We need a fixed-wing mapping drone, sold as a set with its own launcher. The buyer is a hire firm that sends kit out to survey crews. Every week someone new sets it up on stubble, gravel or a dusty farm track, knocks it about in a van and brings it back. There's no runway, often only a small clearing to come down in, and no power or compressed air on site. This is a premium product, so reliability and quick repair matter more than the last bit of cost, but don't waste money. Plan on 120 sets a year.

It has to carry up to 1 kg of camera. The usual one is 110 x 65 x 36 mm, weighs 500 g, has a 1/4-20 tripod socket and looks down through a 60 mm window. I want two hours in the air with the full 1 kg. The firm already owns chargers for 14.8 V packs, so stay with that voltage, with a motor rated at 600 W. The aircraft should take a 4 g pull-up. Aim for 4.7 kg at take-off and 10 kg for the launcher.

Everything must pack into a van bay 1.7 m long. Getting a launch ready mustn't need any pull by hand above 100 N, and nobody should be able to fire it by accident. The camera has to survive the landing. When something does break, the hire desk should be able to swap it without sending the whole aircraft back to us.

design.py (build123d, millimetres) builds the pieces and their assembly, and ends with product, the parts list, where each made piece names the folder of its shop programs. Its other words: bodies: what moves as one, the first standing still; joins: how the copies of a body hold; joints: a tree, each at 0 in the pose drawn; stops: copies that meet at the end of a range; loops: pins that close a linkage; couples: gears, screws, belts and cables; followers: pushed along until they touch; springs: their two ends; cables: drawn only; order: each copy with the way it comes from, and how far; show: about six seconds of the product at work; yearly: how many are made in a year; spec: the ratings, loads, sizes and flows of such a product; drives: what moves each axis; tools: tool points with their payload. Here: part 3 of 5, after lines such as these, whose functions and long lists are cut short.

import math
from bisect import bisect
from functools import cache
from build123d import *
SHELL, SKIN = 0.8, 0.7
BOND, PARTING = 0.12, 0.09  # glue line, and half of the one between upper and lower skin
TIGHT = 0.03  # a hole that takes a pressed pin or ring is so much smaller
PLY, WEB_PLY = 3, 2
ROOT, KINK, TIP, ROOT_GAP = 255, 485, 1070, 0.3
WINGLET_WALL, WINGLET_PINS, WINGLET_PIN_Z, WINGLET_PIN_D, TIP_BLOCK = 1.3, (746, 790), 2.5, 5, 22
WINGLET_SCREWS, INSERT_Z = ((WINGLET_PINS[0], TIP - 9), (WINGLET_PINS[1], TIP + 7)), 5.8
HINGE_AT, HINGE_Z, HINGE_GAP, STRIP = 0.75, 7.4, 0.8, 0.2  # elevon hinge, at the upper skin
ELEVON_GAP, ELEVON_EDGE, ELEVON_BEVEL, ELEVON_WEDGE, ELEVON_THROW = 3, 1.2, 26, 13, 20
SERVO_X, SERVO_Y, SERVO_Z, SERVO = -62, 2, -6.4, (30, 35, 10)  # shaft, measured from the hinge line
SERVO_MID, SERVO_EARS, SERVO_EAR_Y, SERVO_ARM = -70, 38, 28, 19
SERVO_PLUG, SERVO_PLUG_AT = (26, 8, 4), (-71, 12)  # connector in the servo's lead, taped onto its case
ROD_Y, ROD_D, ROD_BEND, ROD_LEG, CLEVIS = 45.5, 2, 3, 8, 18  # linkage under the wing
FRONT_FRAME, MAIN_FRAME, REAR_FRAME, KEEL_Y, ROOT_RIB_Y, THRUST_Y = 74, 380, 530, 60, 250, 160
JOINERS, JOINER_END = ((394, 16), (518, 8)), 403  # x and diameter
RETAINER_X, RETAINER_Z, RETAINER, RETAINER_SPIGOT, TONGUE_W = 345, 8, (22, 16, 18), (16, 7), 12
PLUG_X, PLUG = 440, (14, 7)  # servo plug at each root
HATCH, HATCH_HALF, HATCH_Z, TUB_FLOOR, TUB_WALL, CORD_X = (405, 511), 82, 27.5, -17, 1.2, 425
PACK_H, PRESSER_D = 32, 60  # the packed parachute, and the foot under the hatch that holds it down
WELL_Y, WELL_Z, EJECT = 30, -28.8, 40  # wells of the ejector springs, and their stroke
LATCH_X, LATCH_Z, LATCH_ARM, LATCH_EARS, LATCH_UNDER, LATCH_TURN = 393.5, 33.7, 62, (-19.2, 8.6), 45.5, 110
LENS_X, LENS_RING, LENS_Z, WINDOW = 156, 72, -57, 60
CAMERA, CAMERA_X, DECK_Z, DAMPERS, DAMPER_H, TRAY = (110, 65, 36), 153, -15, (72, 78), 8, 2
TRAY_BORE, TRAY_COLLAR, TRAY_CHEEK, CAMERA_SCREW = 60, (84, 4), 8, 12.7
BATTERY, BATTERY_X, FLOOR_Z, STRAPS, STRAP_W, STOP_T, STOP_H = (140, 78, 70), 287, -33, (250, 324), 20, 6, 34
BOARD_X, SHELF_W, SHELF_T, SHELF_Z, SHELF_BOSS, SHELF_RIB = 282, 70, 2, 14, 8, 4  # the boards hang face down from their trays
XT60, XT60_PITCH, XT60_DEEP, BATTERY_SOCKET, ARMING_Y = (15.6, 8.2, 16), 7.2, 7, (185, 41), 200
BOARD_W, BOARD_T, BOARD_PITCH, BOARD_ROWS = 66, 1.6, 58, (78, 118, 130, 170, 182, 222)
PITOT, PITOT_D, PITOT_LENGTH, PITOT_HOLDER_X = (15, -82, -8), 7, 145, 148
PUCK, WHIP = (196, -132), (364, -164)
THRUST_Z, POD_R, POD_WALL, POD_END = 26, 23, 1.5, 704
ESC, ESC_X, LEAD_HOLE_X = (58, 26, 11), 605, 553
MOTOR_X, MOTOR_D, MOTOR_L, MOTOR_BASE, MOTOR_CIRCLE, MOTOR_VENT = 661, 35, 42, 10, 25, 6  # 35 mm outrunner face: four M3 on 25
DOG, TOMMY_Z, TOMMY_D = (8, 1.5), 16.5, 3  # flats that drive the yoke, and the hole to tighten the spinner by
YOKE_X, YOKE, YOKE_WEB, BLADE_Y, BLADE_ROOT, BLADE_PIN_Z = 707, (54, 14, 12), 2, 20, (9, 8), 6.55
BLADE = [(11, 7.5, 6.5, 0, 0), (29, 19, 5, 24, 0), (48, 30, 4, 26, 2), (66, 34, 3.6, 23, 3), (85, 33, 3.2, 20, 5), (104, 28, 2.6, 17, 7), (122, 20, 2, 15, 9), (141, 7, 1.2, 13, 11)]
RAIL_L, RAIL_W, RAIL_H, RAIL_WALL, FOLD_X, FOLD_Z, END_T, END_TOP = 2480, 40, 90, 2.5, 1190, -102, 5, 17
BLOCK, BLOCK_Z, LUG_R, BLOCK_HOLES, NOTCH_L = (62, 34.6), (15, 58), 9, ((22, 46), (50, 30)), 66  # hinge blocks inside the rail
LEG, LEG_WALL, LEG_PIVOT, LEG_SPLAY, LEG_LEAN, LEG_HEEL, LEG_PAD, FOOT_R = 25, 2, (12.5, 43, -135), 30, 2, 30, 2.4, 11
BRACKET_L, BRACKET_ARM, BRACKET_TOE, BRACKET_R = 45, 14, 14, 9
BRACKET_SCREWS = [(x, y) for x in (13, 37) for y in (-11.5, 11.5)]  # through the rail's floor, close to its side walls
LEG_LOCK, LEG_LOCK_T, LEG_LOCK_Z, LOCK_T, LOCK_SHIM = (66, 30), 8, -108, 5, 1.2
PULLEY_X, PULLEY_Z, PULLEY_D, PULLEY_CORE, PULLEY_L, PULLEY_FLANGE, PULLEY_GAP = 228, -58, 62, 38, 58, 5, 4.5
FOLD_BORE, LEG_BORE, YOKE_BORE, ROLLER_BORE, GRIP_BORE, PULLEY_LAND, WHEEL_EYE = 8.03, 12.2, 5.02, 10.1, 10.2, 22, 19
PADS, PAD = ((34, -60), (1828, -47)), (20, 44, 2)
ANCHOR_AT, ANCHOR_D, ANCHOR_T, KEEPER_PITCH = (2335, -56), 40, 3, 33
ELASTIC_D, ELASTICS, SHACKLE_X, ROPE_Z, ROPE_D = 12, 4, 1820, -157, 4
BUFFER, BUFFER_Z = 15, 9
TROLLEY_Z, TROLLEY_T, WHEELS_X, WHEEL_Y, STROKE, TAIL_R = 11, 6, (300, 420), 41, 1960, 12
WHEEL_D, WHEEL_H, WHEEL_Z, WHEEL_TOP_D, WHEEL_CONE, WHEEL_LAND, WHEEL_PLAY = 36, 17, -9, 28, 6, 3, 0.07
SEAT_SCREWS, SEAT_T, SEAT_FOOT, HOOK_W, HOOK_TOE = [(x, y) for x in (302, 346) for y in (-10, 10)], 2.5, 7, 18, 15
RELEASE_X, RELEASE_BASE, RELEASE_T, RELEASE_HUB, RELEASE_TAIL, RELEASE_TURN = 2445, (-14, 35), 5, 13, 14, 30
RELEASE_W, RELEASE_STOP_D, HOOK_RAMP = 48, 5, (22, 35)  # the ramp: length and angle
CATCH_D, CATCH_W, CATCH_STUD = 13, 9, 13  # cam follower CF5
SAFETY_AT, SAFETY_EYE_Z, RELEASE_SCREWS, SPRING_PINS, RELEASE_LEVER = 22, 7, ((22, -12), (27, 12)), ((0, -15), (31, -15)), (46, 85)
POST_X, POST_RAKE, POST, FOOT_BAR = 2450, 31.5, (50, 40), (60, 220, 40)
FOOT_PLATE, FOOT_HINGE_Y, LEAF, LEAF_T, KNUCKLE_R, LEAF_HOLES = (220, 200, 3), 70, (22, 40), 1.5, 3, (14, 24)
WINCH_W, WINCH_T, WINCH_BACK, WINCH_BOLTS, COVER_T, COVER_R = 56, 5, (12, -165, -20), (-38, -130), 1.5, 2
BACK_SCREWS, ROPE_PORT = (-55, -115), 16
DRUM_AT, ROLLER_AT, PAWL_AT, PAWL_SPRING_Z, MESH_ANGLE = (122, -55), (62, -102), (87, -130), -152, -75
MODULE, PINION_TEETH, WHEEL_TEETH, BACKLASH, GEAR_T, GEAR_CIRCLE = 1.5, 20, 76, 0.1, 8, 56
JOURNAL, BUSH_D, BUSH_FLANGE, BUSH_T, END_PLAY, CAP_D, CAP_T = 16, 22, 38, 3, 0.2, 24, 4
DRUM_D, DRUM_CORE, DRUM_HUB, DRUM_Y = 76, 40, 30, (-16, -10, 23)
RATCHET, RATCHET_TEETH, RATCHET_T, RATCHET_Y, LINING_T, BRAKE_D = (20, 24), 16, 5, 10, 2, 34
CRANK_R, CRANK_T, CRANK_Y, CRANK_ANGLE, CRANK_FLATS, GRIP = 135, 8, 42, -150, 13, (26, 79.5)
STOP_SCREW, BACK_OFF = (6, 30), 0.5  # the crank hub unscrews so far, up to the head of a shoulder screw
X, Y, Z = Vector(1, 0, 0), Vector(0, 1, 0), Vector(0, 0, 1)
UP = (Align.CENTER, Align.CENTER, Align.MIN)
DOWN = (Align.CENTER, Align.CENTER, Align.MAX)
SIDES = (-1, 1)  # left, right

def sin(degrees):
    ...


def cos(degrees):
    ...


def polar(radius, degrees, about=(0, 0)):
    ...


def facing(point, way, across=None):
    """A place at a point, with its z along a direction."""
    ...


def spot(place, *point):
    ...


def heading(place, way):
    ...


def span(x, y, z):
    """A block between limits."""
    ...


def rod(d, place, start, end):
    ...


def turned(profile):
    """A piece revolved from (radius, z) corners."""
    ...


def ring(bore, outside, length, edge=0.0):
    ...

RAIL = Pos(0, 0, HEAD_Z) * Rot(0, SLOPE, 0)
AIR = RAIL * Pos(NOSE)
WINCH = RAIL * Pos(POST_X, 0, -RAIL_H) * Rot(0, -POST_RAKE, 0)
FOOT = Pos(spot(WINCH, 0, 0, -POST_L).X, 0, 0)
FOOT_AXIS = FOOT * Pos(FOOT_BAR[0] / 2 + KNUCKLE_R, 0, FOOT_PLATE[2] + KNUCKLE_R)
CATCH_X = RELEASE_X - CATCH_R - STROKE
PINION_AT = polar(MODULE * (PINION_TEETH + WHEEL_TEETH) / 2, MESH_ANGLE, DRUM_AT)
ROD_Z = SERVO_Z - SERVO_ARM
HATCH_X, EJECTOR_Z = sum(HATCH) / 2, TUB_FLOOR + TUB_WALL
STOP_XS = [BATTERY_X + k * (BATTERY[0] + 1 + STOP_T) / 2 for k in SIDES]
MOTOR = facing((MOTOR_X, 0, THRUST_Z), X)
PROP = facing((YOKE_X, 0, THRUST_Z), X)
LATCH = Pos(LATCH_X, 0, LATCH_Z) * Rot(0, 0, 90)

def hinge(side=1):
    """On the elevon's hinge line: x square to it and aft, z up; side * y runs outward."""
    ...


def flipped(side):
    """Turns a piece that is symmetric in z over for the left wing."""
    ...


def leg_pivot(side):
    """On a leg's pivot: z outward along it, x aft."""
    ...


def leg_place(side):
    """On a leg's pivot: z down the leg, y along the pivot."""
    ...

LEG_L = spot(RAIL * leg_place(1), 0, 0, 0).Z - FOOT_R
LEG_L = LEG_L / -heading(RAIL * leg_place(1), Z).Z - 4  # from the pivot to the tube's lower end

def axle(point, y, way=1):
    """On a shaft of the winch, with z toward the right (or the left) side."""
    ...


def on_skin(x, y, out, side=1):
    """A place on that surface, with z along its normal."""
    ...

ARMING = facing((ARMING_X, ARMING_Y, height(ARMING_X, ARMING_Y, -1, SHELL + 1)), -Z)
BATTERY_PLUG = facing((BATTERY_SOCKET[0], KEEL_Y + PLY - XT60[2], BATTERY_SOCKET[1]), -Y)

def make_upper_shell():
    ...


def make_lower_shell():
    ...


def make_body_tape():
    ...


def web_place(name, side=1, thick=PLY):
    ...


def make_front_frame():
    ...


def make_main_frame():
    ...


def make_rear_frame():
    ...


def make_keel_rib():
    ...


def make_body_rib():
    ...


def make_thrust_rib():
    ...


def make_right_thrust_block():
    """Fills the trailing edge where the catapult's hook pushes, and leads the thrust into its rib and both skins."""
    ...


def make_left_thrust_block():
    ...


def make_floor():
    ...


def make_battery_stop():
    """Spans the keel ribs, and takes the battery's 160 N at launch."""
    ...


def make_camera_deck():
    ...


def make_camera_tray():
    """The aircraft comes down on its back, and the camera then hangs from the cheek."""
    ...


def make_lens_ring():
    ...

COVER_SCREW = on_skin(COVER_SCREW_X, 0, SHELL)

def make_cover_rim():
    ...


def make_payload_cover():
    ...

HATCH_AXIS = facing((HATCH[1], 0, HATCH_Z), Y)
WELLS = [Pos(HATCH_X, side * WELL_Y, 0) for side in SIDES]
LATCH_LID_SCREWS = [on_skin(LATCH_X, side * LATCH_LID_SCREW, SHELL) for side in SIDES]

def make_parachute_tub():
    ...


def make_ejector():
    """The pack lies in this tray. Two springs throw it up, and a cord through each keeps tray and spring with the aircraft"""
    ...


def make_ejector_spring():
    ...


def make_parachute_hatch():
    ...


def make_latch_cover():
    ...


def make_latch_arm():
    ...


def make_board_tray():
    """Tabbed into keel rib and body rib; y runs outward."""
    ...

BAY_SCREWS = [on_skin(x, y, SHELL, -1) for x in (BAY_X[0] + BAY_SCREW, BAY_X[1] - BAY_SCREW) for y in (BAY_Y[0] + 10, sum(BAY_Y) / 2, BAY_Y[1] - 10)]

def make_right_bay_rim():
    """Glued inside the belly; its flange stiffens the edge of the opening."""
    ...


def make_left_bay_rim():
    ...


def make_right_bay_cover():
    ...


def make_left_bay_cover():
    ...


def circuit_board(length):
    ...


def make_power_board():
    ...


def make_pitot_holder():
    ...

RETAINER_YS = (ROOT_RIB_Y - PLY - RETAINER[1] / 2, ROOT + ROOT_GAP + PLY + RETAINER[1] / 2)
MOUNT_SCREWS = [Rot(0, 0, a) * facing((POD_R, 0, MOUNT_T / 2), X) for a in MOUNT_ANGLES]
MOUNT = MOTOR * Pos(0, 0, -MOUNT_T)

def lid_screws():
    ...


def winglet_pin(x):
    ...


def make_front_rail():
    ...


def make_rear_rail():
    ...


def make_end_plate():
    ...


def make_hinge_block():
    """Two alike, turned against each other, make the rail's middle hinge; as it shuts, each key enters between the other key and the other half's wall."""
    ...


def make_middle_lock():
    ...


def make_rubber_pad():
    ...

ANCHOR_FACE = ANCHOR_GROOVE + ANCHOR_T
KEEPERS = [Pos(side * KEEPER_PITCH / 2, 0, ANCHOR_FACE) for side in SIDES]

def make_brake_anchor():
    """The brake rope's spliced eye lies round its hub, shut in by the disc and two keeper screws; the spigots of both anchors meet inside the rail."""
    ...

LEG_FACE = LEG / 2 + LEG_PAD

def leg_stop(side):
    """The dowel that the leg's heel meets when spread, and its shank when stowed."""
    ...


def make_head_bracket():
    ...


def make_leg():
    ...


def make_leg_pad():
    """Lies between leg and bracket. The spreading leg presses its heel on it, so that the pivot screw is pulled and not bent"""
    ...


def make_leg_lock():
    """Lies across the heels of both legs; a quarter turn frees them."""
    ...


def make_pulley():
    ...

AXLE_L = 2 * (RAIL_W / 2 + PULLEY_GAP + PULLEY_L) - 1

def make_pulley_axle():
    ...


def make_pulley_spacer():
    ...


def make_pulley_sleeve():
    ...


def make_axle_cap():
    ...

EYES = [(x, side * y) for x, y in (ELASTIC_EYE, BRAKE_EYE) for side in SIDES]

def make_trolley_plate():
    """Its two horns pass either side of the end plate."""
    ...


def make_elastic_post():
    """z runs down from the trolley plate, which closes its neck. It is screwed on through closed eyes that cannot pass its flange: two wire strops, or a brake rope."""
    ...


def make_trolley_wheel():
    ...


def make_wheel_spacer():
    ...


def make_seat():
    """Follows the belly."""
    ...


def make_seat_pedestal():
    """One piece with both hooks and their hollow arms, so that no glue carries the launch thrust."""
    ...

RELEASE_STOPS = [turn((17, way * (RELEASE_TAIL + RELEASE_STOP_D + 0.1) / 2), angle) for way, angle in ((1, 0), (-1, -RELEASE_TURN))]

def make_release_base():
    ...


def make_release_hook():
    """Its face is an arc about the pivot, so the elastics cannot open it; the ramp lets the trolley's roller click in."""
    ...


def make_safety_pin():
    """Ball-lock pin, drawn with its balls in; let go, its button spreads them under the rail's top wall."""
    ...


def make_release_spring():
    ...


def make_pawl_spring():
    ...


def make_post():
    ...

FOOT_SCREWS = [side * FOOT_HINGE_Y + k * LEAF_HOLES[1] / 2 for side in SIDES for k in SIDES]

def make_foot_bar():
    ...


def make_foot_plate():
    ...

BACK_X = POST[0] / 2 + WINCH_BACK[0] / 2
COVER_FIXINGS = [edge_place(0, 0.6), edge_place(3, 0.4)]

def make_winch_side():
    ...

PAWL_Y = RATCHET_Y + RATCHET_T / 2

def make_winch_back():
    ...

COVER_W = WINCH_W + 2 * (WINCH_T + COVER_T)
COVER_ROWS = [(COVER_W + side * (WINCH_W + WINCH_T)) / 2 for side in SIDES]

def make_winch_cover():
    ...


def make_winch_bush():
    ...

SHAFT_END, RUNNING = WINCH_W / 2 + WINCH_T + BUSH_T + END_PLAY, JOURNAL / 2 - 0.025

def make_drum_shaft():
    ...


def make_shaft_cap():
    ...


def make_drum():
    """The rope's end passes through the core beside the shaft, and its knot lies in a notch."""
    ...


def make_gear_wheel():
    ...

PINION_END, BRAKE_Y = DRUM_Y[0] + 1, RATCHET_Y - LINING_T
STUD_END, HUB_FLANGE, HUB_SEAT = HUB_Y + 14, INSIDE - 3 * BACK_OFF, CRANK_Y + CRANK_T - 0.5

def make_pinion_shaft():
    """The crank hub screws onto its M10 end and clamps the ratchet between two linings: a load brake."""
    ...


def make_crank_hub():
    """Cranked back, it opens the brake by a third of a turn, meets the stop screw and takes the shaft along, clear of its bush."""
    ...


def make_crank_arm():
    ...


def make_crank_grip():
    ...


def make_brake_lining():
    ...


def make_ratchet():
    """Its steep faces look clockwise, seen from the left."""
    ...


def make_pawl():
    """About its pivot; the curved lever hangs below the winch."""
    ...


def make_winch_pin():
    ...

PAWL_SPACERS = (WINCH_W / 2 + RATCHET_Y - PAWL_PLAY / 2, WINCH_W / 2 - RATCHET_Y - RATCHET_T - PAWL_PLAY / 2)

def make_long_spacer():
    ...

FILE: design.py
def make_short_spacer():
    return ring(10.2, 14, PAWL_SPACERS[1])


def make_rope_roller():
    return ring(ROLLER_BORE, 20, WINCH_W - 0.6, 0.5)


# ---------------------------------------------------------------- Standard parts
def with_socket(screw, across, top, deep):
    with BuildPart() as piece:
        add(screw)
        with BuildSketch(Plane.XY.offset(top)):
            RegularPolygon(across / 2, 6, major_radius=False)
        extrude(amount=-deep, mode=Mode.SUBTRACT)
    return piece.part


def shank(d, length):
    return [(0, -length), (0.38 * d, -length), (d / 2, 0.12 * d - length)]


def button_screw(d, length):
    head, high, key = {2.5: (4.7, 1.4, 1.5), 3: (5.7, 1.65, 2), 4: (7.6, 2.2, 2.5), 5: (9.5, 2.75, 3), 6: (10.5, 3.3, 4), 6.35: (11.1, 3.4, 4), 8: (14, 4.4, 5)}[d]
    dome = [(head / 2, 0), (head / 2, 0.15 * high), (0.45 * head, 0.42 * high), (0.35 * head, 0.78 * high), (0.24 * head, high), (0, high)]
    return with_socket(turned([*shank(d, length), (d / 2, 0), *dome]), key, high, 0.6 * high)


def countersunk_screw(d, length):
    return with_socket(turned([*shank(d, length), (d / 2, -0.62 * d), (1.12 * d, 0), (0, 0)]), 0.6 * d, 0, 0.4 * d)


def set_screw(d, length):
    return with_socket(turned([*shank(d, length), (d / 2, 0), (0, 0)]), d / 2, 0, 0.6 * d)


def thumb_screw(d, length):
    """Its knurl is left off."""
    return turned([*shank(d, length), (d / 2, 0), (2 * d - 0.3, 0), (2 * d, 0.3), (2 * d, 2.2), (2 * d - 0.3, 2.5), (0, 2.5)])


def pan_screw(d, length, point=0.12):
    head, high = {2: (4, 1.6), 2.2: (4.2, 1.8), 2.9: (5.5, 2.4)}[d]
    with BuildPart() as screw:
        add(turned([(0, -length), (0.38 * d if point < 0.5 else 0.1 * d, -length), (d / 2, point * d - length), (d / 2, 0), (head / 2, 0), (head / 2, 0.55 * high), (0.32 * head, high), (0, high)]))
        with Locations(*[Pos(0, 0, high) * Rot(0, 0, a) for a in (0, 90)]):
            Box(0.5 * head, 0.12 * head, high, mode=Mode.SUBTRACT)
    return screw.part


def tapping_screw(d, length):
    return pan_screw(d, length, 0.8)


# ISO 7379: thread, pitch, its length, head, head height, key
SHOULDER_SCREWS = {6: (5, 0.8, 9.5, 10, 4.5, 3), 8: (6, 1, 11, 13, 5.5, 4), 10: (8, 1.25, 13, 16, 7, 5), 12: (10, 1.5, 16, 18, 9, 6)}


def shoulder_screw(d, length):
    """z = 0 is the end of the shoulder."""
    m, _, thread, head, high, key = SHOULDER_SCREWS[d]
    r, top = d / 2 - 0.02, length + high
    return with_socket(turned([*shank(m, thread), (m / 2, 0), (r, 0), (r, length), (head / 2, length), (head / 2, top - 0.5), (head / 2 - 0.5, top), (0, top)]), key, top, 0.6 * high)


def nut(d, locking=True, thin=False):
    across, hexagon, high = {3: (5.5, 2.4, 2.4), 4: (7, 3.2, 3.2), 5: (8, 4.7, 6.2), 6: (10, 5.2, 7), 8: (13, 6.8, 9.2), 12: (18, 10.8, 14)}[d]
    with BuildPart() as piece:
        with BuildSketch():
            RegularPolygon(across / 2, 6, major_radius=False)
        extrude(amount=d / 2 if thin else hexagon)
        if locking:
            Cylinder(0.45 * across, high, align=UP)
        Hole(d / 2)
    return piece.part


def make_insert():
    return turned([(1.5, -4), (2, -4), (2, 0), (1.5, 0)])


def dowel(d, length):
    return ring(0, d, length, d / 10)


BEARINGS = {"608": (8, 12.5, 22, 7), "6001": (12, 17.1, 28, 8)}


def bearing(name, outer):
    bore, split_d, outside, width = BEARINGS[name]
    return ring(split_d + 0.1, outside, width, 0.3) if outer else ring(bore, split_d, width)


# ---------------------------------------------------------------- Bought units of the aircraft
def rounded_block(size, radius):
    with BuildPart() as block:
        Box(*size, align=UP)
        fillet(block.edges(), radius)
    return block.part


def make_motor_stator():
    """z runs aft from its face on the mount."""
    with BuildPart() as stator:
        Cylinder(MOTOR_D / 2, MOTOR_BASE, align=UP)
        Cylinder(6, MOTOR_L - 5, align=UP)
        with Locations((0, 0, MOTOR_BASE + 2)), PolarLocations(9.5, 12):
            Box(8.6, 3.4, MOTOR_L - MOTOR_BASE - 8, align=UP)  # wound teeth
        Hole(2.53)
        with PolarLocations(MOTOR_CIRCLE / 2, 4):
            Cylinder(1.5, 5, align=UP, mode=Mode.SUBTRACT)
        with PolarLocations(MOTOR_CIRCLE / 2 + 1, 4, 45):
            Cylinder(MOTOR_VENT / 2, MOTOR_BASE, align=UP, mode=Mode.SUBTRACT)
    return stator.part


MOTOR_SEAT = YOKE_X - MOTOR_X


def make_motor_rotor():
    r, stud = MOTOR_D / 2, MOTOR_SEAT + YOKE[2] + 9
    with BuildPart() as rotor:
        add(turned([(0, -2), (3.5, -2), (3.5, -0.2), (2.5, -0.2), (2.5, MOTOR_L - 4.8), (r - 3, MOTOR_L - 4.8), (r - 3, MOTOR_BASE + 0.5), (r, MOTOR_BASE + 0.5),
                    (r, MOTOR_L - 2), (r - 2, MOTOR_L), (7, MOTOR_L), (7, MOTOR_SEAT), (2.5, MOTOR_SEAT), (2.5, stud), (0, stud)]))
        with BuildSketch(Plane.XY.offset(MOTOR_SEAT)):
            Circle(7)
            Rectangle(DOG[0] - 0.05, MOTOR_D, mode=Mode.INTERSECT)
        extrude(amount=DOG[1] - 0.2)
        with Locations((0, 0, MOTOR_L)), PolarLocations(10.5, 6):
            Cylinder(3, 5, align=DOWN, mode=Mode.SUBTRACT)
    return rotor.part


def make_blade():
    """x runs from its pin to its tip. It pushes when it turns anticlockwise, seen from behind."""
    wires = []
    for x, chord, thick, pitch, bow in BLADE:
        points = [spot(Pos(x, -bow, 0) * Rot(-pitch, 0, 0), 0, thick / 2 * sin(a), chord / 2 * cos(a)) for a in range(0, 360, 30)]
        wires.append(Wire([Edge.make_spline(points, periodic=True, parameters=list(range(13)))]))
    with BuildPart() as blade:
        add(Solid.make_loft(wires))
        with BuildSketch():
            Circle(BLADE_ROOT[0] / 2)
            Rectangle(BLADE[0][0] + 1, BLADE_ROOT[0], align=(Align.MIN, Align.CENTER))
            Circle(1.53, mode=Mode.SUBTRACT)
        extrude(amount=BLADE_ROOT[1] / 2, both=True)
    return blade.part


def make_wing_servo():
    """On its shaft; y is measured as on the hinge line."""
    with BuildPart() as case:
        with Locations((SERVO_MID - SERVO_X, SERVO_Y + SERVO[1] / 2)):
            Box(*SERVO)
        with BuildSketch():
            with Locations((SERVO_MID - SERVO_X, SERVO_EAR_Y)):
                SlotCenterToCenter(SERVO_EARS, 7)
                with GridLocations(SERVO_EARS, 0, 2, 1):
                    Circle(1.2, mode=Mode.SUBTRACT)
        extrude(amount=0.75, both=True)
        add(rod(5.06, facing((0, SERVO_Y + SERVO[1], 0), Y), -6, 0), mode=Mode.SUBTRACT)
    return case.part


def make_wing_servo_arm():
    with BuildPart() as arm:
        with Locations((0, 0, -5.9)):
            Cylinder(2.5, 9, align=UP)
        with BuildSketch(Plane.XY.offset(3)):
            SlotCenterPoint((SERVO_ARM / 2, 0), (0, 0), 6)
            Circle(4)
            with Locations((SERVO_ARM, 0)):
                Circle(ROD_D / 2 + 0.05, mode=Mode.SUBTRACT)
        extrude(amount=2)
    return arm.part


def make_clevis():
    with BuildPart() as clevis:
        add(span((-CLEVIS, 2.5), (-2.5, 2.5), (-2, 2)))
        add(span((-7, 3), (-1.15, 1.15), (-3, 3)), mode=Mode.SUBTRACT)
        add(rod(2, facing((0, 0, 0), Y), -3, 3), mode=Mode.SUBTRACT)
        add(rod(ROD_D, facing((0, 0, 0), X), -CLEVIS, 9 - CLEVIS), mode=Mode.SUBTRACT)
    return clevis.part


STRIP_L = 604


def make_hinge_strip():
    g, leg = HINGE_GAP / 2, polar(6.5, ELEVON_BEVEL - 90, (HINGE_GAP / 2, -0.5))
    with BuildPart() as strip:
        with BuildSketch(Plane.XZ):
            Polygon((-g, -7), (STRIP - g, -7), (STRIP - g, -STRIP), (g - STRIP, -STRIP), (g - STRIP, -0.55), polar(STRIP, 180 + ELEVON_BEVEL, leg), leg, (g, -0.5), (g, 0), (-g, 0), align=None)
        extrude(amount=STRIP_L / 2, both=True)
    return strip.part


def make_latch_servo():
    with BuildPart() as case:
        add(span((-16.7, 6.1), (-6.1, 6.1), (-15.9, 6.8)))
        add(span((-21.45, 10.85), (-6.1, 6.1), (0, 2.5)))
        Cylinder(5.8, 10.8, align=UP)
        add(rod(4.86, Pos(), 5, 11), mode=Mode.SUBTRACT)
        with Locations(*[(x, 0) for x in LATCH_EARS]):
            Hole(1.15)
    return case.part


def make_latch_servo_output():
    return turned([(0, 5.1), (2.4, 5.1), (2.4, 13.8), (1, 13.8), (1, 9), (0, 9)])


def make_camera():
    """On the lens axis, at the body's front."""
    with BuildPart() as camera:
        with Locations((CAMERA_X - LENS_X, 0)):
            add(rounded_block(CAMERA, 3))
        add(turned([(0, 1), (0, -31), (18, -31), (21, -34), (27, -34), (27, -20), (29, -20), (29, 1)]))
        add(rod(6.35, facing((0, -CAMERA[1] / 2, CAMERA[2] / 2), Y), 0, 7), mode=Mode.SUBTRACT)
    return camera.part


def make_damper():
    return turned([*shank(3, 6), (1.5, 0), (4, 0), (4, DAMPER_H), (1.5, DAMPER_H), (1.5, DAMPER_H - 4), (0, DAMPER_H - 4)])


def make_battery_strap():
    with BuildPart() as strap:
        with BuildSketch(Plane.YZ):
            with Locations((0, (BATTERY[2] + PLY) / 2)):
                RectangleRounded(BATTERY[1] + 3, BATTERY[2] + PLY + 3, 3)
                RectangleRounded(BATTERY[1], BATTERY[2] + PLY, 0.4, mode=Mode.SUBTRACT)
        extrude(amount=STRAP_W / 2, both=True)
    return strap.part


def avionics_module(*parts):
    """A bought board with its shield cans and plugs: (x, y, length, width, height) each."""
    with BuildPart() as module:
        add(circuit_board(BOARD_ROWS[1] - BOARD_ROWS[0]))
        for x, y, *size in parts:
            with Locations((x, y, BOARD_T)):
                Box(*size, align=UP)
    return module.part


def make_root_socket():
    with BuildPart() as socket:
        Box(*PLUG, 10, align=DOWN)
        Box(PLUG[0] - 3, PLUG[1] - 3, 5, align=DOWN, mode=Mode.SUBTRACT)
    return socket.part


def make_root_plug():
    with BuildPart() as plug:
        Box(*PLUG, 10, align=UP)
        Box(PLUG[0] - 3.2, PLUG[1] - 3.2, 4.8, align=DOWN)
        chamfer(plug.edges().group_by(Axis.Z)[0], 0.8)
    return plug.part


def xt60_outline(inset):
    with BuildSketch() as outline:
        Rectangle(XT60[0] - 2 * inset, XT60[1] - 2 * inset)
        chamfer(outline.vertices().group_by(Axis.X)[0], 2.6 - 0.6 * inset)  # the key
        fillet(outline.vertices().group_by(Axis.X)[-1], 1.5 - inset)
    return outline.sketch


def make_xt60_socket():
    """z = 0 is its mouth."""
    with BuildPart() as socket:
        extrude(xt60_outline(0), -XT60[2])
        extrude(xt60_outline(0.8), -XT60_DEEP - 0.6, mode=Mode.SUBTRACT)
    return socket.part


def xt60_plug(bridged):
    with BuildPart() as plug:
        extrude(xt60_outline(0.82), -XT60_DEEP - 0.5)
        chamfer(plug.edges().group_by(Axis.Z)[0], 0.4)
        extrude(xt60_outline(0), XT60[2] / 2)
        if bridged:
            with BuildSketch(Plane.XY.offset(XT60[2] / 2)):
                with Locations((5.4, 0)):
                    Circle(1.8)
            revolve(axis=Axis((0, 0, XT60[2] / 2), -Y), revolution_arc=180)  # the wire loop that it is pulled by
    return plug.part


def make_pitot():
    r = PITOT_D / 2
    return turned([(0.8, 0), (r - 1.5, 0.6), (r - 0.4, 4), (r, 12), (r, PITOT_LENGTH), (1.5, PITOT_LENGTH), (1.5, PITOT_LENGTH + 5), (0.8, PITOT_LENGTH + 5)])


def make_whip():
    with BuildPart() as whip:
        Cone(6, 3, 6, align=UP)
        add(rod(4, Pos(0, 0, 4) * Rot(0, 28, 0), 0, 50))
    return whip.part


def wing_sleeve(d):
    length = JOINER_END + 2 - ROOT - ROOT_GAP
    return turned([(d / 2 + 0.05, 0.5), (d / 2 + 0.5, 0), (d / 2 + 1, 0), (d / 2 + 1, length), (0, length), (0, length - 1.8), (d / 2 + 0.05, length - 1.8)])


# ---------------------------------------------------------------- Bought units of the catapult
def tube_plug(w, h, wall, foot=0):
    with BuildPart() as plug:
        with BuildSketch():
            RectangleRounded(w, h, 1)
        extrude(amount=4)
        if foot:
            with Locations((0, 0, 4)):
                Sphere(foot, arc_size1=0, align=None)
        Box(w - 2 * wall + 2 * TIGHT, h - 2 * wall + 2 * TIGHT, 12, align=DOWN)
        Box(w - 2 * wall - 4, h - 2 * wall - 4, 12, align=DOWN, mode=Mode.SUBTRACT)
    return plug.part


def spring_anchor(length):
    return turned([(0, 0), (1.2, 0), (1.5, 0.5), (1.5, length - 4), (1, length - 4), (1, length - 3), (1.5, length - 3), (1.5, length), (0, length)])


def make_catch_stud():
    """Of the cam follower; z = 0 is the face that bears on the trolley plate."""
    top = CATCH_W + 1
    return with_socket(turned([*shank(5, CATCH_STUD), (2.5, 0), (4.6, 0), (4.6, top), (0, top)]), 3, top, 3)


def make_buffer():
    return turned([*shank(4, END_T), (2, 0), (BUFFER / 2, 0), (BUFFER / 2, BUFFER), (0, BUFFER)])


def hinge_leaf(fixed):
    """Of a butt hinge, with its pin along y: the fixed leaf stands up and the other lies aft."""
    half, r, pin = LEAF[1] / 2, KNUCKLE_R, facing((0, 0, 0), Y)
    with BuildPart() as leaf:
        for ys in ((-half, -7), (7, half)) if fixed else ((-6.9, 6.9),):
            add(rod(2 * r, pin, *ys))
            add(span((-r, LEAF_T - r), ys, (0, 4)) if fixed else span((0, 4), ys, (-r, LEAF_T - r)))
        add(span((-r, LEAF_T - r), (-half, half), (3.5, LEAF[0])) if fixed else span((3.5, LEAF[0]), (-half, half), (-r, LEAF_T - r)))
        add(rod(3 if fixed else 3.1, pin, -half, half), mode=Mode.ADD if fixed else Mode.SUBTRACT)
        for side in SIDES:
            y = side * LEAF_HOLES[1] / 2
            add(rod(4.3, facing((0, y, LEAF_HOLES[0]), X) if fixed else Pos(LEAF_HOLES[0], y, 0), -4, 0), mode=Mode.SUBTRACT)
    return leaf.part


SHACKLE_D, SHACKLE_BOW = 10, 42
SHACKLE_H = ELASTICS * ELASTIC_D + SHACKLE_D + 2


def make_shackle():
    r, lug = SHACKLE_H / 2, SHACKLE_D + 1
    with BuildPart() as shackle:
        with BuildLine(Plane.XZ):
            Line((0, r), (SHACKLE_BOW - r, r))
            ThreePointArc((SHACKLE_BOW - r, r), (SHACKLE_BOW, 0), (SHACKLE_BOW - r, -r))
            Line((SHACKLE_BOW - r, -r), (0, -r))
        with BuildSketch(Plane.YZ):
            with Locations((0, r)):
                Circle(SHACKLE_D / 2)
        sweep()
        with Locations((0, 0, r - lug / 2), (0, 0, -r - lug / 2)):
            add(ring(0, 2 * SHACKLE_D, lug, 2))
        Cylinder(SHACKLE_D / 2, SHACKLE_H)  # the pin is countersunk, so that nothing snags
    return shackle.part


# ---------------------------------------------------------------- Where every copy stands; a pair is left, then right
def pair(place):
    return [place(side) for side in SIDES]


def across(point, y, side):
    """At a point of the side view, with z outward to one side."""
    return facing((point[0], side * y, point[1]), Y * side)


def flat_on_side(y):
    """For a plate that is drawn as seen from the left: its z = 0 face lies at y."""
    return facing((0, y, 0), -Y)

def ribs(name, thick=PLY):
    return pair(lambda side: web_place(name, side, thick))


def board_tray(side):
    return Pos(BOARD_X, 0, SHELF_Z) * (Rot(0, 180, 0) if side > 0 else Rot(180, 0, 0))


def board_place(side, first, last):
    return board_tray(side) * Pos(0, (BOARD_ROWS[first] + BOARD_ROWS[last]) / 2, SHELF_BOSS) * Rot(0, 0, 180)


def mirrored(place, side):
    """The same place on either wing, for a round piece."""
    p, way = place.position, heading(place, Z)
    return facing((p.X, side * p.Y, p.Z), (way.X, side * way.Y, way.Z))


def servo(side):
    return hinge(side) * Pos(SERVO_X, 0, SERVO_Z) * flipped(side)


def linkage(side, x, y):
    return hinge(side) * across((x, ROD_Z), y, side)


def blade(side):
    return Pos(YOKE_X + BLADE_PIN_Z, side * BLADE_Y, THRUST_Z) * flipped(side)


TRAY_PLACE = Pos(LENS_X, 0, DECK_Z + PLY + DAMPER_H)
DAMPER_SPOTS = [(LENS_X + i * DAMPERS[0] / 2, k * DAMPERS[1] / 2) for i in SIDES for k in SIDES]
RETAINERS = [Pos(RETAINER_X, side * y, RETAINER_Z) * Rot(0, 0, 90 + 90 * side * way) for y, way in zip(RETAINER_YS, SIDES) for side in SIDES]
HANDED_PIECES = ("upper skin", "lower skin", "servo frame", "servo cover", "tip block", "winglet", "wing tape", "thrust block", "bay rim", "bay cover")
HANDS = {-1: "Left", 1: "Right"}

ON_AIRCRAFT = {
    **{name: [Pos()] for name in ("Upper shell", "Lower shell", "Lens ring", "Cover rim", "Payload cover", "Parachute tub", "Parachute hatch", "Latch cover",
                                  "Motor pod", "Body tape")},
    **{f"{hand} {name}": [Pos()] for hand in HANDS.values() for name in HANDED_PIECES},
    "Front frame": [web_place("front frame")], "Main frame": [web_place("main frame")], "Rear frame": [web_place("rear frame")],
    "Keel rib": ribs("keel"), "Body rib": ribs("body rib"), "Thrust rib": ribs("thrust rib"),
    "Floor": [Pos(0, 0, FLOOR_Z)],
    "Battery stop": [facing((x - STOP_T / 2, 0, FLOOR_Z + PLY), X) for x in STOP_XS],
    "Battery": [Pos(BATTERY_X, 0, FLOOR_Z + PLY)],
    "Power socket": [BATTERY_PLUG, ARMING * Rot(0, 0, 90)], "Battery plug": [BATTERY_PLUG], "Arming plug": [ARMING * Rot(0, 0, 90)],
    "Battery strap": [Pos(x, 0, FLOOR_Z) for x in STRAPS],
    "Camera deck": [Pos(LENS_X, 0, DECK_Z)],
    "Damper": [Pos(*p, DECK_Z + PLY) for p in DAMPER_SPOTS],
    "Damper nut": [facing((*p, DECK_Z), -Z) for p in DAMPER_SPOTS],
    "Camera tray": [TRAY_PLACE],
    "Tray screw": [Pos(*p, TRAY_PLACE.position.Z + TRAY) for p in DAMPER_SPOTS],
    "Camera": [TRAY_PLACE * Pos(0, 0, TRAY)],
    "Camera screw": [TRAY_PLACE * facing((0, -CAMERA[1] / 2 - TRAY_CHEEK, TRAY + CAMERA[2] / 2), -Y)],
    "Lens window": [Pos(LENS_X, 0, LENS_Z + 2.5)], "Window gasket": [Pos(LENS_X, 0, LENS_Z + 2)],
    "Cover insert": [COVER_SCREW * Pos(0, 0, -SHELL - BOND - 0.2)], "Cover screw": [COVER_SCREW],
    "Ejector": [Pos(0, 0, EJECTOR_Z)], "Ejector spring": [place * Pos(0, 0, WELL_Z) for place in WELLS], "Parachute": [Pos(HATCH_X, 0, EJECTOR_Z + TUB_WALL)],
    "Hatch pin": [HATCH_AXIS * Pos(0, 0, -16)],
    "Latch servo": [LATCH], "Latch servo output": [LATCH],
    "Latch servo screw": [LATCH * Pos(x, 0, 2.5) for x in LATCH_EARS], "Latch cover screw": LATCH_LID_SCREWS,
    "Latch arm": [Pos(LATCH_X, 0, LATCH_UNDER)], "Latch arm screw": [Pos(LATCH_X, 0, LATCH_UNDER + 4)],
    "Board tray": pair(board_tray), "Bay screw": [mirrored(place, side) for side in SIDES for place in BAY_SCREWS],
    "Autopilot": [board_place(-1, 0, 1)], "Survey receiver": [board_place(-1, 2, 3)], "Radio": [board_place(-1, 4, 5)], "Power board": [board_place(1, 0, 3)],
    "Board screw": [board_tray(side) * Pos(k * BOARD_PITCH / 2, y, SHELF_BOSS + BOARD_T) for side, rows in ((-1, BOARD_ROWS), (1, BOARD_ROWS[:4:3])) for y in rows for k in SIDES],
    "Pitot": [facing(PITOT, X)], "Pitot holder": [facing((PITOT_HOLDER_X - 7, *PITOT[1:]), X)],
    "Survey antenna": [on_skin(*PUCK, SHELL + 0.35)], "Radio whip": [on_skin(*WHIP, SHELL + 0.05)],
    "Main sleeve": [facing((JOINERS[0][0], -ROOT_RIB_Y, 0), Y)], "Rear sleeve": [facing((JOINERS[1][0], -ROOT_RIB_Y, 0), Y)],
    "Main joiner": [facing((JOINERS[0][0], -JOINER_END, 0), Y)], "Rear joiner": [facing((JOINERS[1][0], -JOINER_END, 0), Y)],
    "Main wing sleeve": pair(lambda side: across((JOINERS[0][0], 0), ROOT + ROOT_GAP, side)),
    "Rear wing sleeve": pair(lambda side: across((JOINERS[1][0], 0), ROOT + ROOT_GAP, side)),
    "Retainer block": RETAINERS,
    "Retainer screw": [place * Pos(0, 0, 1.5 + RETAINER[2] / 2) for place in RETAINERS],
    "Retainer tongue": pair(lambda side: Pos(RETAINER_X, side * sum(RETAINER_YS) / 2, RETAINER_Z)),
    "Root socket": pair(lambda side: across((PLUG_X, 0), ROOT - 2, side)), "Root plug": pair(lambda side: across((PLUG_X, 0), ROOT - 2, side)),
    "Speed controller": [Pos(ESC_X, 0, THRUST_Z)],
    "Motor mount": [MOUNT], "Motor stator": [MOTOR], "Motor rotor": [MOTOR],
    "Motor screw": [MOUNT * facing((*polar(MOTOR_CIRCLE / 2, 90 * k), 0), -Z) for k in range(4)],
    "Mount screw": [MOUNT * place for place in MOUNT_SCREWS],
    "Yoke": [PROP], "Spinner": [PROP * Pos(0, 0, YOKE[2])],
    "Blade": pair(blade), "Blade pin": pair(lambda side: blade(side) * Pos(0, 0, -YOKE[1] / 2)),
    "Root rib": ribs("root rib"), "Joiner rib": ribs("joiner rib"), "Kink rib": ribs("kink rib"), "Outer rib": ribs("outer rib"),
    "Spar": ribs("spar"), "Upper spar cap": ribs("spar"), "Lower spar cap": ribs("spar"), "Rear web": ribs("rear web", WEB_PLY),
    "Left elevon": [hinge(-1)], "Right elevon": [hinge(1)],
    "Hinge strip": pair(lambda side: hinge(side) * Pos(0, side * (STRIP_L / 2 + 8), 0)),
    "Horn": pair(lambda side: hinge(side) * flat_on_side(side * ROD_Y + WEB_PLY / 2)),
    "Wing servo": pair(servo),
    "Servo connector": pair(lambda side: hinge(side) * Pos(SERVO_PLUG_AT[0], side * SERVO_PLUG_AT[1], SERVO_Z + SERVO[2] / 2)),
    "Wing servo arm": pair(lambda side: hinge(side) * facing((SERVO_X, side * (SERVO_Y + SERVO[1]), SERVO_Z), Y * side, -Z)),
    "Wing servo screw": [hinge(side) * Pos(SERVO_MID + k * SERVO_EARS / 2, side * SERVO_EAR_Y, SERVO_Z + 0.75) for side in SIDES for k in SIDES],
    "Servo cover screw": [mirrored(place, side) for side in SIDES for place in lid_screws()],
    "Pushrod": pair(lambda side: hinge(side) * Pos(SERVO_X, side * ROD_Y, ROD_Z) * flipped(side)),
    "Rod keeper": pair(lambda side: linkage(side, SERVO_X, ROD_Y - ROD_LEG + 0.8)),
    "Clevis": pair(lambda side: hinge(side) * Pos(0, side * ROD_Y, ROD_Z)),
    "Clevis pin": pair(lambda side: linkage(side, 0, ROD_Y - 2.5)),
    "Winglet pin": [mirrored(winglet_pin(x) * Pos(0, 0, -18), side) for side in SIDES for x in WINGLET_PINS],
    "Winglet screw": [Pos(x, side * y, WINGLET_PIN_Z + WINGLET_PIN_D / 2 + 5) for side in SIDES for x, y in WINGLET_SCREWS],
    "Winglet insert": [Pos(x, side * y, INSERT_Z + 4) for side in SIDES for x, y in WINGLET_SCREWS],
}

WHEELS = [Pos(x, side * WHEEL_Y, WHEEL_Z) for x in WHEELS_X for side in SIDES]
PULLEYS = pair(lambda side: across((PULLEY_X, PULLEY_Z), RAIL_W / 2 + PULLEY_GAP, side))
LOCK_PIVOT, LOCK_CATCH = [across((FOLD_X + way * BLOCK_HOLES[0][0], FOLD_Z + BLOCK_HOLES[0][1]), RAIL_W / 2, 1) for way in (1, -1)]
LEG_LOCK_PLACE = facing((0, 0, LEG_LOCK_Z), -X)
HOOK_Z = RELEASE_T + 0.5
SPRING_Z = HOOK_Z + RELEASE_T + 4

ON_RAIL = {
    "Front rail": [Pos()], "Rear rail": [Pos()], "Head bracket": [Pos()],
    "End plate": [facing((0, 0, 0), X)], "Buffer": [facing((END_T, 0, BUFFER_Z), X)],
    "Bracket screw": [Pos(x, y, RAIL_WALL - RAIL_H) for x, y in BRACKET_SCREWS],
    "Hinge block": [Pos(FOLD_X, 0, FOLD_Z) * Rot(0, 0, a) * flat_on_side(-BLOCK[1] / 2) for a in (180, 0)],
    "Block screw": [across((FOLD_X + way * x, FOLD_Z + z), RAIL_W / 2, side) for way in SIDES for (x, z), side in ((BLOCK_HOLES[0], -1), (BLOCK_HOLES[1], -1), (BLOCK_HOLES[1], 1))],
    "Fold pin": [across((FOLD_X, FOLD_Z), -17.5, -1)], "Fold washer": [across((FOLD_X, FOLD_Z), 17.5, 1)], "Fold nut": [across((FOLD_X, FOLD_Z), 19.1, 1)],
    "Middle lock": [Pos(LOCK_PIVOT.position) * flat_on_side(LOCK_T)],
    "Lock screw": [LOCK_PIVOT, LOCK_CATCH], "Wave washer": [LOCK_PIVOT * Pos(0, 0, LOCK_T + 0.35)],
    "Leg lock": [LEG_LOCK_PLACE * Pos(0, 0, 0.1)], "Leg lock screw": [LEG_LOCK_PLACE],
    "Leg lock wave washer": [LEG_LOCK_PLACE * Pos(0, 0, LEG_LOCK_T + 0.2)], "Leg lock shim": [LEG_LOCK_PLACE * Pos(0, 0, 10 - LOCK_SHIM)],
    "Leg": pair(leg_place), "Leg foot": pair(lambda side: leg_place(side) * Pos(0, 0, LEG_L)),
    "Leg screw": pair(lambda side: leg_pivot(side) * Pos(0, 0, -LEG_FACE)),
    "Leg pad": pair(lambda side: leg_pivot(side) * Pos(0, 0, LEG_PAD / 2 - LEG_FACE) * flipped(-side) * Pos(0, 0, -LEG_PAD / 2)),
    "Leg washer": pair(lambda side: leg_pivot(side) * Pos(0, 0, LEG / 2 + 0.1)),
    "Leg stop": pair(lambda side: leg_stop(side) * Pos(0, 0, -BRACKET_ARM)),
    "Rubber pad": [across(p, RAIL_W / 2, side) for p in PADS for side in SIDES],
    "Pulley axle": [across((PULLEY_X, PULLEY_Z), -AXLE_L / 2, 1)],
    "Pulley": PULLEYS,
    "Pulley spacer": [place * Pos(0, 0, -PULLEY_GAP) for place in PULLEYS],
    "Pulley sleeve": [place * Pos(0, 0, 8) for place in PULLEYS],
    **{f"Pulley bearing {part} ring": [place * Pos(0, 0, z) for place in PULLEYS for z in (0, PULLEY_L - 8)] for part in ("inner", "outer")},
    "Axle cap": [place * Pos(0, 0, PULLEY_L) for place in PULLEYS],
    "Axle screw": [place * Pos(0, 0, PULLEY_L + 4) for place in PULLEYS],
    "Brake anchor": pair(lambda side: across(ANCHOR_AT, RAIL_W / 2, side)),
    "Keeper screw": [across(ANCHOR_AT, RAIL_W / 2, side) * place for side in SIDES for place in KEEPERS],
    "Anchor screw": [across(ANCHOR_AT, RAIL_W / 2 + ANCHOR_FACE, -1)], "Anchor nut": [across(ANCHOR_AT, RAIL_W / 2 + ANCHOR_FACE, 1)],
    "Trolley plate": [Pos(0, 0, TROLLEY_Z)],
    "Elastic post": [facing((*p, TROLLEY_Z), -Z) for p in EYES], "Post screw": [Pos(*p, TROLLEY_Z + TROLLEY_T) for p in EYES],
    "Trolley wheel": WHEELS,
    **{f"Wheel bearing {part} ring": [place * Pos(0, 0, z) for place in WHEELS for z in (0, WHEEL_H - 7)] for part in ("inner", "outer")},
    "Wheel spacer": [place * Pos(0, 0, z) for place in WHEELS for z in (7, WHEEL_H)],
    "Wheel screw": [place * Rot(180, 0, 0) for place in WHEELS],
    "Wheel nut": [place * Pos(0, 0, TROLLEY_Z + TROLLEY_T - WHEEL_Z) for place in WHEELS],
    "Seat screw": [Pos(*p, TROLLEY_Z + TROLLEY_T + SEAT_FOOT) for p in SEAT_SCREWS],
    "Catch screw": [facing((CATCH_X, 0, TROLLEY_Z), -Z)], "Catch roller": [facing((CATCH_X, 0, TROLLEY_Z - 0.5), -Z)],
    "Catch nut": [Pos(CATCH_X, 0, TROLLEY_Z + TROLLEY_T)],
    "Release base": [Pos(RELEASE_X, 0, 0)], "Release shim": [Pos(RELEASE_X, 0, RELEASE_T)], "Release screw": [Pos(RELEASE_X, 0, RELEASE_T)],
    "Release hook": [Pos(RELEASE_X, 0, HOOK_Z)], "Release nut": [facing((RELEASE_X, 0, 0), -Z)],
    "Base screw": [Pos(RELEASE_X + x, y, RELEASE_T) for x, y in RELEASE_SCREWS],
    "Base nut": [facing((RELEASE_X + x, y, -RAIL_WALL), -Z) for x, y in RELEASE_SCREWS],
    "Release stop": [Pos(RELEASE_X + x, y, 0) for x, y in RELEASE_STOPS],
    "Hook anchor": [Pos(RELEASE_X, 0, HOOK_Z + 0.5) * Pos(*SPRING_PINS[0])], "Base anchor": [Pos(RELEASE_X, 0, 0) * Pos(*SPRING_PINS[1])],
    "Release spring": [facing((RELEASE_X + 1.5, SPRING_PINS[0][1], SPRING_Z), X)],
    "Safety pin": [Pos(RELEASE_X + SAFETY_AT, 0, HOOK_Z + RELEASE_T)],
    "Shackle": [Pos(SHACKLE_X, 0, ROPE_Z)],
}

SIDE_Y = WINCH_W / 2 + WINCH_T
DRUM = axle(DRUM_AT, 0) * Rot(0, 0, -MESH_ANGLE)  # a tooth points at the pinion
PINION = axle(PINION_AT, 0) * Rot(0, 0, 180 - MESH_ANGLE + 180 / PINION_TEETH)
CRANK = axle(PINION_AT, 0) * Rot(0, 0, -CRANK_ANGLE)
SHAFT_CAPS = [across(PINION_AT, SHAFT_END, -1), *pair(lambda side: across(DRUM_AT, SHAFT_END, side))]

ON_POST = {
    "Post": [Pos()], "Winch back": [Pos(BACK_X, 0, 0)],
    "Winch bolt": [facing((POST[0] / 2 - RAIL_WALL, 0, z), -X) for z in WINCH_BOLTS],
    "Winch side": [flat_on_side(-WINCH_W / 2), flat_on_side(SIDE_Y)],
    "Side screw": [across((BACK_X, z), SIDE_Y, side) for side in SIDES for z in BACK_SCREWS],
    "Winch cover": [flat_on_side(COVER_W / 2)],
    "Winch cover screw": [flat_on_side(COVER_W / 2) * Pos(0, 0, z) * place * Pos(0, 0, COVER_T) for place in COVER_FIXINGS for z in COVER_ROWS],
    "Winch bush": [across(p, SIDE_Y, side) for side in SIDES for p in (DRUM_AT, PINION_AT)],
    "Drum": [DRUM], "Drum shaft": [DRUM], "Gear wheel": [DRUM * Pos(0, 0, DRUM_Y[0] - GEAR_T)],
    "Gear screw": [DRUM * facing((*polar(GEAR_CIRCLE / 2, 90 * k), DRUM_Y[0] - GEAR_T), -Z) for k in range(4)],
    "Pinion shaft": [PINION], "Crank hub": [CRANK], "Stop screw": [CRANK * Pos(0, 0, STUD_END)],
    "Shaft cap": SHAFT_CAPS, "Cap screw": [place * Pos(0, 0, CAP_T) for place in SHAFT_CAPS],
    "Brake lining": [axle(PINION_AT, y) for y in (BRAKE_Y, RATCHET_Y + RATCHET_T)],
    "Ratchet": [axle(PINION_AT, RATCHET_Y + RATCHET_T, -1)],
    "Crank arm": [CRANK * Pos(0, 0, CRANK_Y)], "Crank washer": [CRANK * Pos(0, 0, CRANK_Y + CRANK_T)], "Crank nut": [CRANK * Pos(0, 0, CRANK_Y + CRANK_T + 2.5)],
    "Crank grip": [CRANK * Pos(CRANK_R, 0, CRANK_Y + CRANK_T + 0.25)], "Grip screw": [CRANK * Pos(CRANK_R, 0, CRANK_Y + CRANK_T)],
    "Grip nut": [CRANK * facing((CRANK_R, 0, CRANK_Y), -Z)],
    "Winch pin": [axle(p, -WINCH_W / 2) for p in (ROLLER_AT, PAWL_AT)],
    "Pin washer": [across(p, SIDE_Y, side) for side in SIDES for p in (ROLLER_AT, PAWL_AT)],
    "Pin screw": [across(p, SIDE_Y + 1.2, side) for side in SIDES for p in (ROLLER_AT, PAWL_AT)],
    "Rope roller": [axle(ROLLER_AT, 0.3 - WINCH_W / 2)],
    "Pawl": [axle(PAWL_AT, RATCHET_Y + RATCHET_T, -1)],
    "Long spacer": [axle(PAWL_AT, -WINCH_W / 2)], "Short spacer": [axle(PAWL_AT, WINCH_W / 2, -1)],
    "Pawl spring": [facing((BACK_X, PAWL_Y, PAWL_SPRING_Z), X)],
}

PLACES = {
    "Seat": [AIR], "Seat pedestal": [AIR],
    **{name: [frame * place for place in places] for frame, table in ((AIR, ON_AIRCRAFT), (RAIL, ON_RAIL), (WINCH, ON_POST)) for name, places in table.items()},
    "Foot bar": [FOOT * Pos(0, 0, FOOT_BAR[2] / 2)],
    "Bar plug": pair(lambda side: FOOT * across((0, FOOT_BAR[2] / 2), FOOT_BAR[1] / 2, side)),
    "Foot plate": [Pos(FOOT_AXIS.position.X, 0, 0)],
    **{name: pair(lambda side: FOOT_AXIS * Pos(0, side * FOOT_HINGE_Y, 0)) for name in ("Fixed leaf", "Moving leaf")},
    "Bar screw": [FOOT_AXIS * facing((LEAF_T - KNUCKLE_R, y, LEAF_HOLES[0]), X) for y in FOOT_SCREWS],
    "Bar nut": [FOOT_AXIS * facing((-KNUCKLE_R - RAIL_WALL, y, LEAF_HOLES[0]), -X) for y in FOOT_SCREWS],
    "Plate screw": [FOOT_AXIS * facing((LEAF_HOLES[0], y, -KNUCKLE_R - FOOT_PLATE[2]), -Z) for y in FOOT_SCREWS],
    "Plate nut": [FOOT_AXIS * Pos(LEAF_HOLES[0], y, LEAF_T - KNUCKLE_R) for y in FOOT_SCREWS],
}


def copies(name, piece):
    return [place * piece for place in PLACES[name]]


if __name__ == "__main__":
    assembly = Compound(children=[
        *copies("Rear rail", make_rear_rail()),  # Rear rail
        *copies("Post", make_post()),  # Post
        *copies("Foot bar", make_foot_bar()),  # Foot bar
        *copies("Bar plug", tube_plug(FOOT_BAR[0], FOOT_BAR[2], RAIL_WALL)),  # Bar plug
        *copies("Foot plate", make_foot_plate()),  # Foot plate
        *copies("Fixed leaf", hinge_leaf(True)),  # Fixed leaf
        *copies("Moving leaf", hinge_leaf(False)),  # Moving leaf
        *copies("Bar screw", button_screw(4, 8)),  # Bar screw
        *copies("Bar nut", nut(4, False)),  # Bar nut
        *copies("Plate screw", countersunk_screw(4, 8)),  # Plate screw
        *copies("Plate nut", nut(4, False)),  # Plate nut
        *copies("Front rail", make_front_rail()),  # Front rail
        *copies("End plate", make_end_plate()),  # End plate
        *copies("Buffer", make_buffer()),  # Buffer
        *copies("Head bracket", make_head_bracket()),  # Head bracket
        *copies("Bracket screw", button_screw(6, 12)),  # Bracket screw
        *copies("Hinge block", make_hinge_block()),  # Hinge block
        *copies("Block screw", button_screw(6, 12)),  # Block screw
        *copies("Fold pin", shoulder_screw(8, 35)),  # Fold pin
        *copies("Fold washer", ring(6.4, 12, 1.6)),  # Fold washer
        *copies("Fold nut", nut(6)),  # Fold nut
        *copies("Middle lock", make_middle_lock()),  # Middle lock
        *copies("Leg lock", make_leg_lock()),  # Leg lock
        *copies("Lock screw", shoulder_screw(8, 6)),  # Lock screw
        *copies("Wave washer", ring(8.4, 16, 0.5)),  # Wave washer
        *copies("Leg lock screw", shoulder_screw(10, 10)),  # Leg lock screw
        *copies("Leg lock wave washer", ring(10.5, 20, 0.5)),  # Leg lock wave washer
        *copies("Leg lock shim", ring(10.1, 20, LOCK_SHIM)),  # Leg lock shim
        *copies("Leg", make_leg()),  # Leg
        *copies("Leg foot", tube_plug(LEG, LEG, LEG_WALL, FOOT_R)),  # Leg foot
        *copies("Leg screw", shoulder_screw(12, 30)),  # Leg screw
        *copies("Leg washer", ring(13, 24, 2.5)),  # Leg washer
        *copies("Leg pad", make_leg_pad()),  # Leg pad
        *copies("Leg stop", dowel(8, 30)),  # Leg stop
        *copies("Rubber pad", make_rubber_pad()),  # Rubber pad
        *copies("Pulley axle", make_pulley_axle()),  # Pulley axle
        *copies("Pulley", make_pulley()),  # Pulley
        *copies("Pulley spacer", make_pulley_spacer()),  # Pulley spacer
        *copies("Pulley sleeve", make_pulley_sleeve()),  # Pulley sleeve
        *copies("Pulley bearing inner ring", bearing("6001", False)),  # Pulley bearing inner ring
        *copies("Pulley bearing outer ring", bearing("6001", True)),  # Pulley bearing outer ring
        *copies("Axle cap", make_axle_cap()),  # Axle cap
        *copies("Axle screw", button_screw(6, 16)),  # Axle screw
        *copies("Brake anchor", make_brake_anchor()),  # Brake anchor
        *copies("Anchor screw", button_screw(6, 70)),  # Anchor screw
        *copies("Anchor nut", nut(6)),  # Anchor nut
        *copies("Keeper screw", button_screw(3, 10)),  # Keeper screw
        *copies("Trolley plate", make_trolley_plate()),  # Trolley plate
        *copies("Elastic post", make_elastic_post()),  # Elastic post
        *copies("Post screw", button_screw(8, 16)),  # Post screw
        *copies("Trolley wheel", make_trolley_wheel()),  # Trolley wheel
        *copies("Wheel bearing inner ring", bearing("608", False)),  # Wheel bearing inner ring
        *copies("Wheel bearing outer ring", bearing("608", True)),  # Wheel bearing outer ring
        *copies("Wheel spacer", make_wheel_spacer()),  # Wheel spacer
        *copies("Wheel screw", button_screw(8, 40)),  # Wheel screw
        *copies("Wheel nut", nut(8)),  # Wheel nut
        *copies("Seat", make_seat()),  # Seat
        *copies("Seat pedestal", make_seat_pedestal()),  # Seat pedestal
        *copies("Seat screw", button_screw(5, 12)),  # Seat screw
        *copies("Catch screw", make_catch_stud()),  # Catch screw
        *copies("Catch roller", ring(9.3, CATCH_D, CATCH_W, 0.3)),  # Catch roller
        *copies("Catch nut", nut(5)),  # Catch nut
        *copies("Release base", make_release_base()),  # Release base
        *copies("Release shim", ring(8, 14, 0.5)),  # Release shim
        *copies("Release screw", shoulder_screw(8, 6)),  # Release screw
        *copies("Release hook", make_release_hook()),  # Release hook
        *copies("Base screw", countersunk_screw(5, 16)),  # Base screw
        *copies("Base nut", nut(5)),  # Base nut
        *copies("Release nut", nut(6, False)),  # Release nut
        *copies("Release stop", dowel(RELEASE_STOP_D, 10)),  # Release stop
        *copies("Hook anchor", spring_anchor(12)),  # Hook anchor
        *copies("Base anchor", spring_anchor(18)),  # Base anchor
        *copies("Release spring", make_release_spring()),  # Release spring
        *copies("Safety pin", make_safety_pin()),  # Safety pin
        *copies("Shackle", make_shackle()),  # Shackle
        *copies("Winch back", make_winch_back()),  # Winch back
        *copies("Winch bolt", button_screw(8, 14)),  # Winch bolt
        *copies("Winch side", make_winch_side()),  # Winch side
        *copies("Side screw", button_screw(5, 12)),  # Side screw
        *copies("Winch cover", make_winch_cover()),  # Winch cover
        *copies("Winch cover screw", button_screw(3, 6)),  # Winch cover screw
        *copies("Winch bush", make_winch_bush()),  # Winch bush
        *copies("Drum", make_drum()),  # Drum
        *copies("Drum shaft", make_drum_shaft()),  # Drum shaft
        *copies("Gear wheel", make_gear_wheel()),  # Gear wheel
        *copies("Gear screw", button_screw(5, 14)),  # Gear screw
        *copies("Pinion shaft", make_pinion_shaft()),  # Pinion shaft
        *copies("Crank hub", make_crank_hub()),  # Crank hub
        *copies("Stop screw", shoulder_screw(*STOP_SCREW)),  # Stop screw
        *copies("Shaft cap", make_shaft_cap()),  # Shaft cap
        *copies("Cap screw", countersunk_screw(4, 10)),  # Cap screw
        *copies("Brake lining", make_brake_lining()),  # Brake lining
        *copies("Ratchet", make_ratchet()),  # Ratchet
        *copies("Crank arm", make_crank_arm()),  # Crank arm
        *copies("Crank washer", ring(13, 24, 2.5)),  # Crank washer
        *copies("Crank nut", nut(12, False, thin=True)),  # Crank nut
        *copies("Crank grip", make_crank_grip()),  # Crank grip
        *copies("Grip screw", shoulder_screw(10, 80)),  # Grip screw
        *copies("Grip nut", nut(8, False, thin=True)),  # Grip nut
        *copies("Winch pin", make_winch_pin()),  # Winch pin
        *copies("Pin washer", ring(5.3, 15, 1.2)),  # Pin washer
        *copies("Pin screw", button_screw(5, 16)),  # Pin screw
        *copies("Rope roller", make_rope_roller()),  # Rope roller
        *copies("Pawl", make_pawl()),  # Pawl
        *copies("Long spacer", make_long_spacer()),  # Long spacer
        *copies("Short spacer", make_short_spacer()),  # Short spacer
        *copies("Pawl spring", make_pawl_spring()),  # Pawl spring
        *copies("Lower shell", make_lower_shell()),  # Lower shell
        *copies("Upper shell", make_upper_shell()),  # Upper shell
        *copies("Body tape", make_body_tape()),  # Body tape
        *copies("Front frame", make_front_frame()),  # Front frame
        *copies("Main frame", make_main_frame()),  # Main frame
        *copies("Rear frame", make_rear_frame()),  # Rear frame
        *copies("Keel rib", make_keel_rib()),  # Keel rib
        *copies("Body rib", make_body_rib()),  # Body rib
        *copies("Thrust rib", make_thrust_rib()),  # Thrust rib
        *copies("Left thrust block", make_left_thrust_block()),  # Left thrust block
        *copies("Right thrust block", make_right_thrust_block()),  # Right thrust block
        *copies("Floor", make_floor()),  # Floor
        *copies("Battery stop", make_battery_stop()),  # Battery stop
        *copies("Battery", rounded_block(BATTERY, 4)),  # Battery
        *copies("Battery strap", make_battery_strap()),  # Battery strap
        *copies("Power socket", make_xt60_socket()),  # Power socket
        *copies("Battery plug", xt60_plug(False)),  # Battery plug
        *copies("Arming plug", xt60_plug(True)),  # Arming plug
        *copies("Camera deck", make_camera_deck()),  # Camera deck
        *copies("Damper", make_damper()),  # Damper
        *copies("Damper nut", nut(3, False)),  # Damper nut
        *copies("Camera tray", make_camera_tray()),  # Camera tray
        *copies("Tray screw", button_screw(3, 5)),  # Tray screw
        *copies("Camera", make_camera()),  # Camera
        *copies("Camera screw", button_screw(6.35, CAMERA_SCREW)),  # Camera screw
        *copies("Lens ring", make_lens_ring()),  # Lens ring
        *copies("Lens window", ring(0, WINDOW, 2)),  # Lens window
        *copies("Window gasket", ring(WINDOW - 7, WINDOW, 0.5)),  # Window gasket
        *copies("Cover rim", make_cover_rim()),  # Cover rim
        *copies("Payload cover", make_payload_cover()),  # Payload cover
        *copies("Cover insert", make_insert()),  # Cover insert
        *copies("Cover screw", thumb_screw(3, 6)),  # Cover screw
        *copies("Parachute tub", make_parachute_tub()),  # Parachute tub
        *copies("Ejector spring", make_ejector_spring()),  # Ejector spring
        *copies("Ejector", make_ejector()),  # Ejector
        *copies("Parachute", rounded_block((HATCH[1] - HATCH[0] - 10, 2 * HATCH_HALF - 10, PACK_H), 12)),  # Parachute
        *copies("Parachute hatch", make_parachute_hatch()),  # Parachute hatch
        *copies("Hatch pin", dowel(2, 32)),  # Hatch pin
        *copies("Latch servo", make_latch_servo()),  # Latch servo
        *copies("Latch servo output", make_latch_servo_output()),  # Latch servo output
        *copies("Latch servo screw", tapping_screw(2.2, 6.5)),  # Latch servo screw
        *copies("Latch cover", make_latch_cover()),  # Latch cover
        *copies("Latch cover screw", tapping_screw(2.2, 6.5)),  # Latch cover screw
        *copies("Latch arm", make_latch_arm()),  # Latch arm
        *copies("Latch arm screw", pan_screw(2, 5)),  # Latch arm screw
        *copies("Board tray", make_board_tray()),  # Board tray
        *copies("Autopilot", avionics_module((0, 0, 40, 30, 9), (-28, 0, 6, 26, 5), (28, 0, 6, 26, 5))),  # Autopilot
        *copies("Survey receiver", avionics_module((-4, 0, 42, 34, 5), (26, 0, 9, 7, 7))),  # Survey receiver
        *copies("Radio", avionics_module((3, 0, 44, 26, 6), (-26, 0, 9, 7, 7))),  # Radio
        *copies("Power board", make_power_board()),  # Power board
        *copies("Board screw", tapping_screw(2.9, 9.5)),  # Board screw
        *copies("Left bay rim", make_left_bay_rim()),  # Left bay rim
        *copies("Right bay rim", make_right_bay_rim()),  # Right bay rim
        *copies("Left bay cover", make_left_bay_cover()),  # Left bay cover
        *copies("Right bay cover", make_right_bay_cover()),  # Right bay cover
        *copies("Bay screw", tapping_screw(2.2, 6.5)),  # Bay screw
        *copies("Pitot", make_pitot()),  # Pitot
        *copies("Pitot holder", make_pitot_holder()),  # Pitot holder
        *copies("Survey antenna", turned([(0, 0), (16, 0), (16, 3), (14, 5), (6, 5), (6, 13), (4, 17), (0, 17)])),  # Survey antenna
        *copies("Radio whip", make_whip()),  # Radio whip
        *copies("Main sleeve", ring(JOINERS[0][1] + 0.1, JOINERS[0][1] + 2, 2 * ROOT_RIB_Y)),  # Main sleeve

        *copies("Rear sleeve", ring(JOINERS[1][1] + 0.1, JOINERS[1][1] + 2, 2 * ROOT_RIB_Y)),  # Rear sleeve
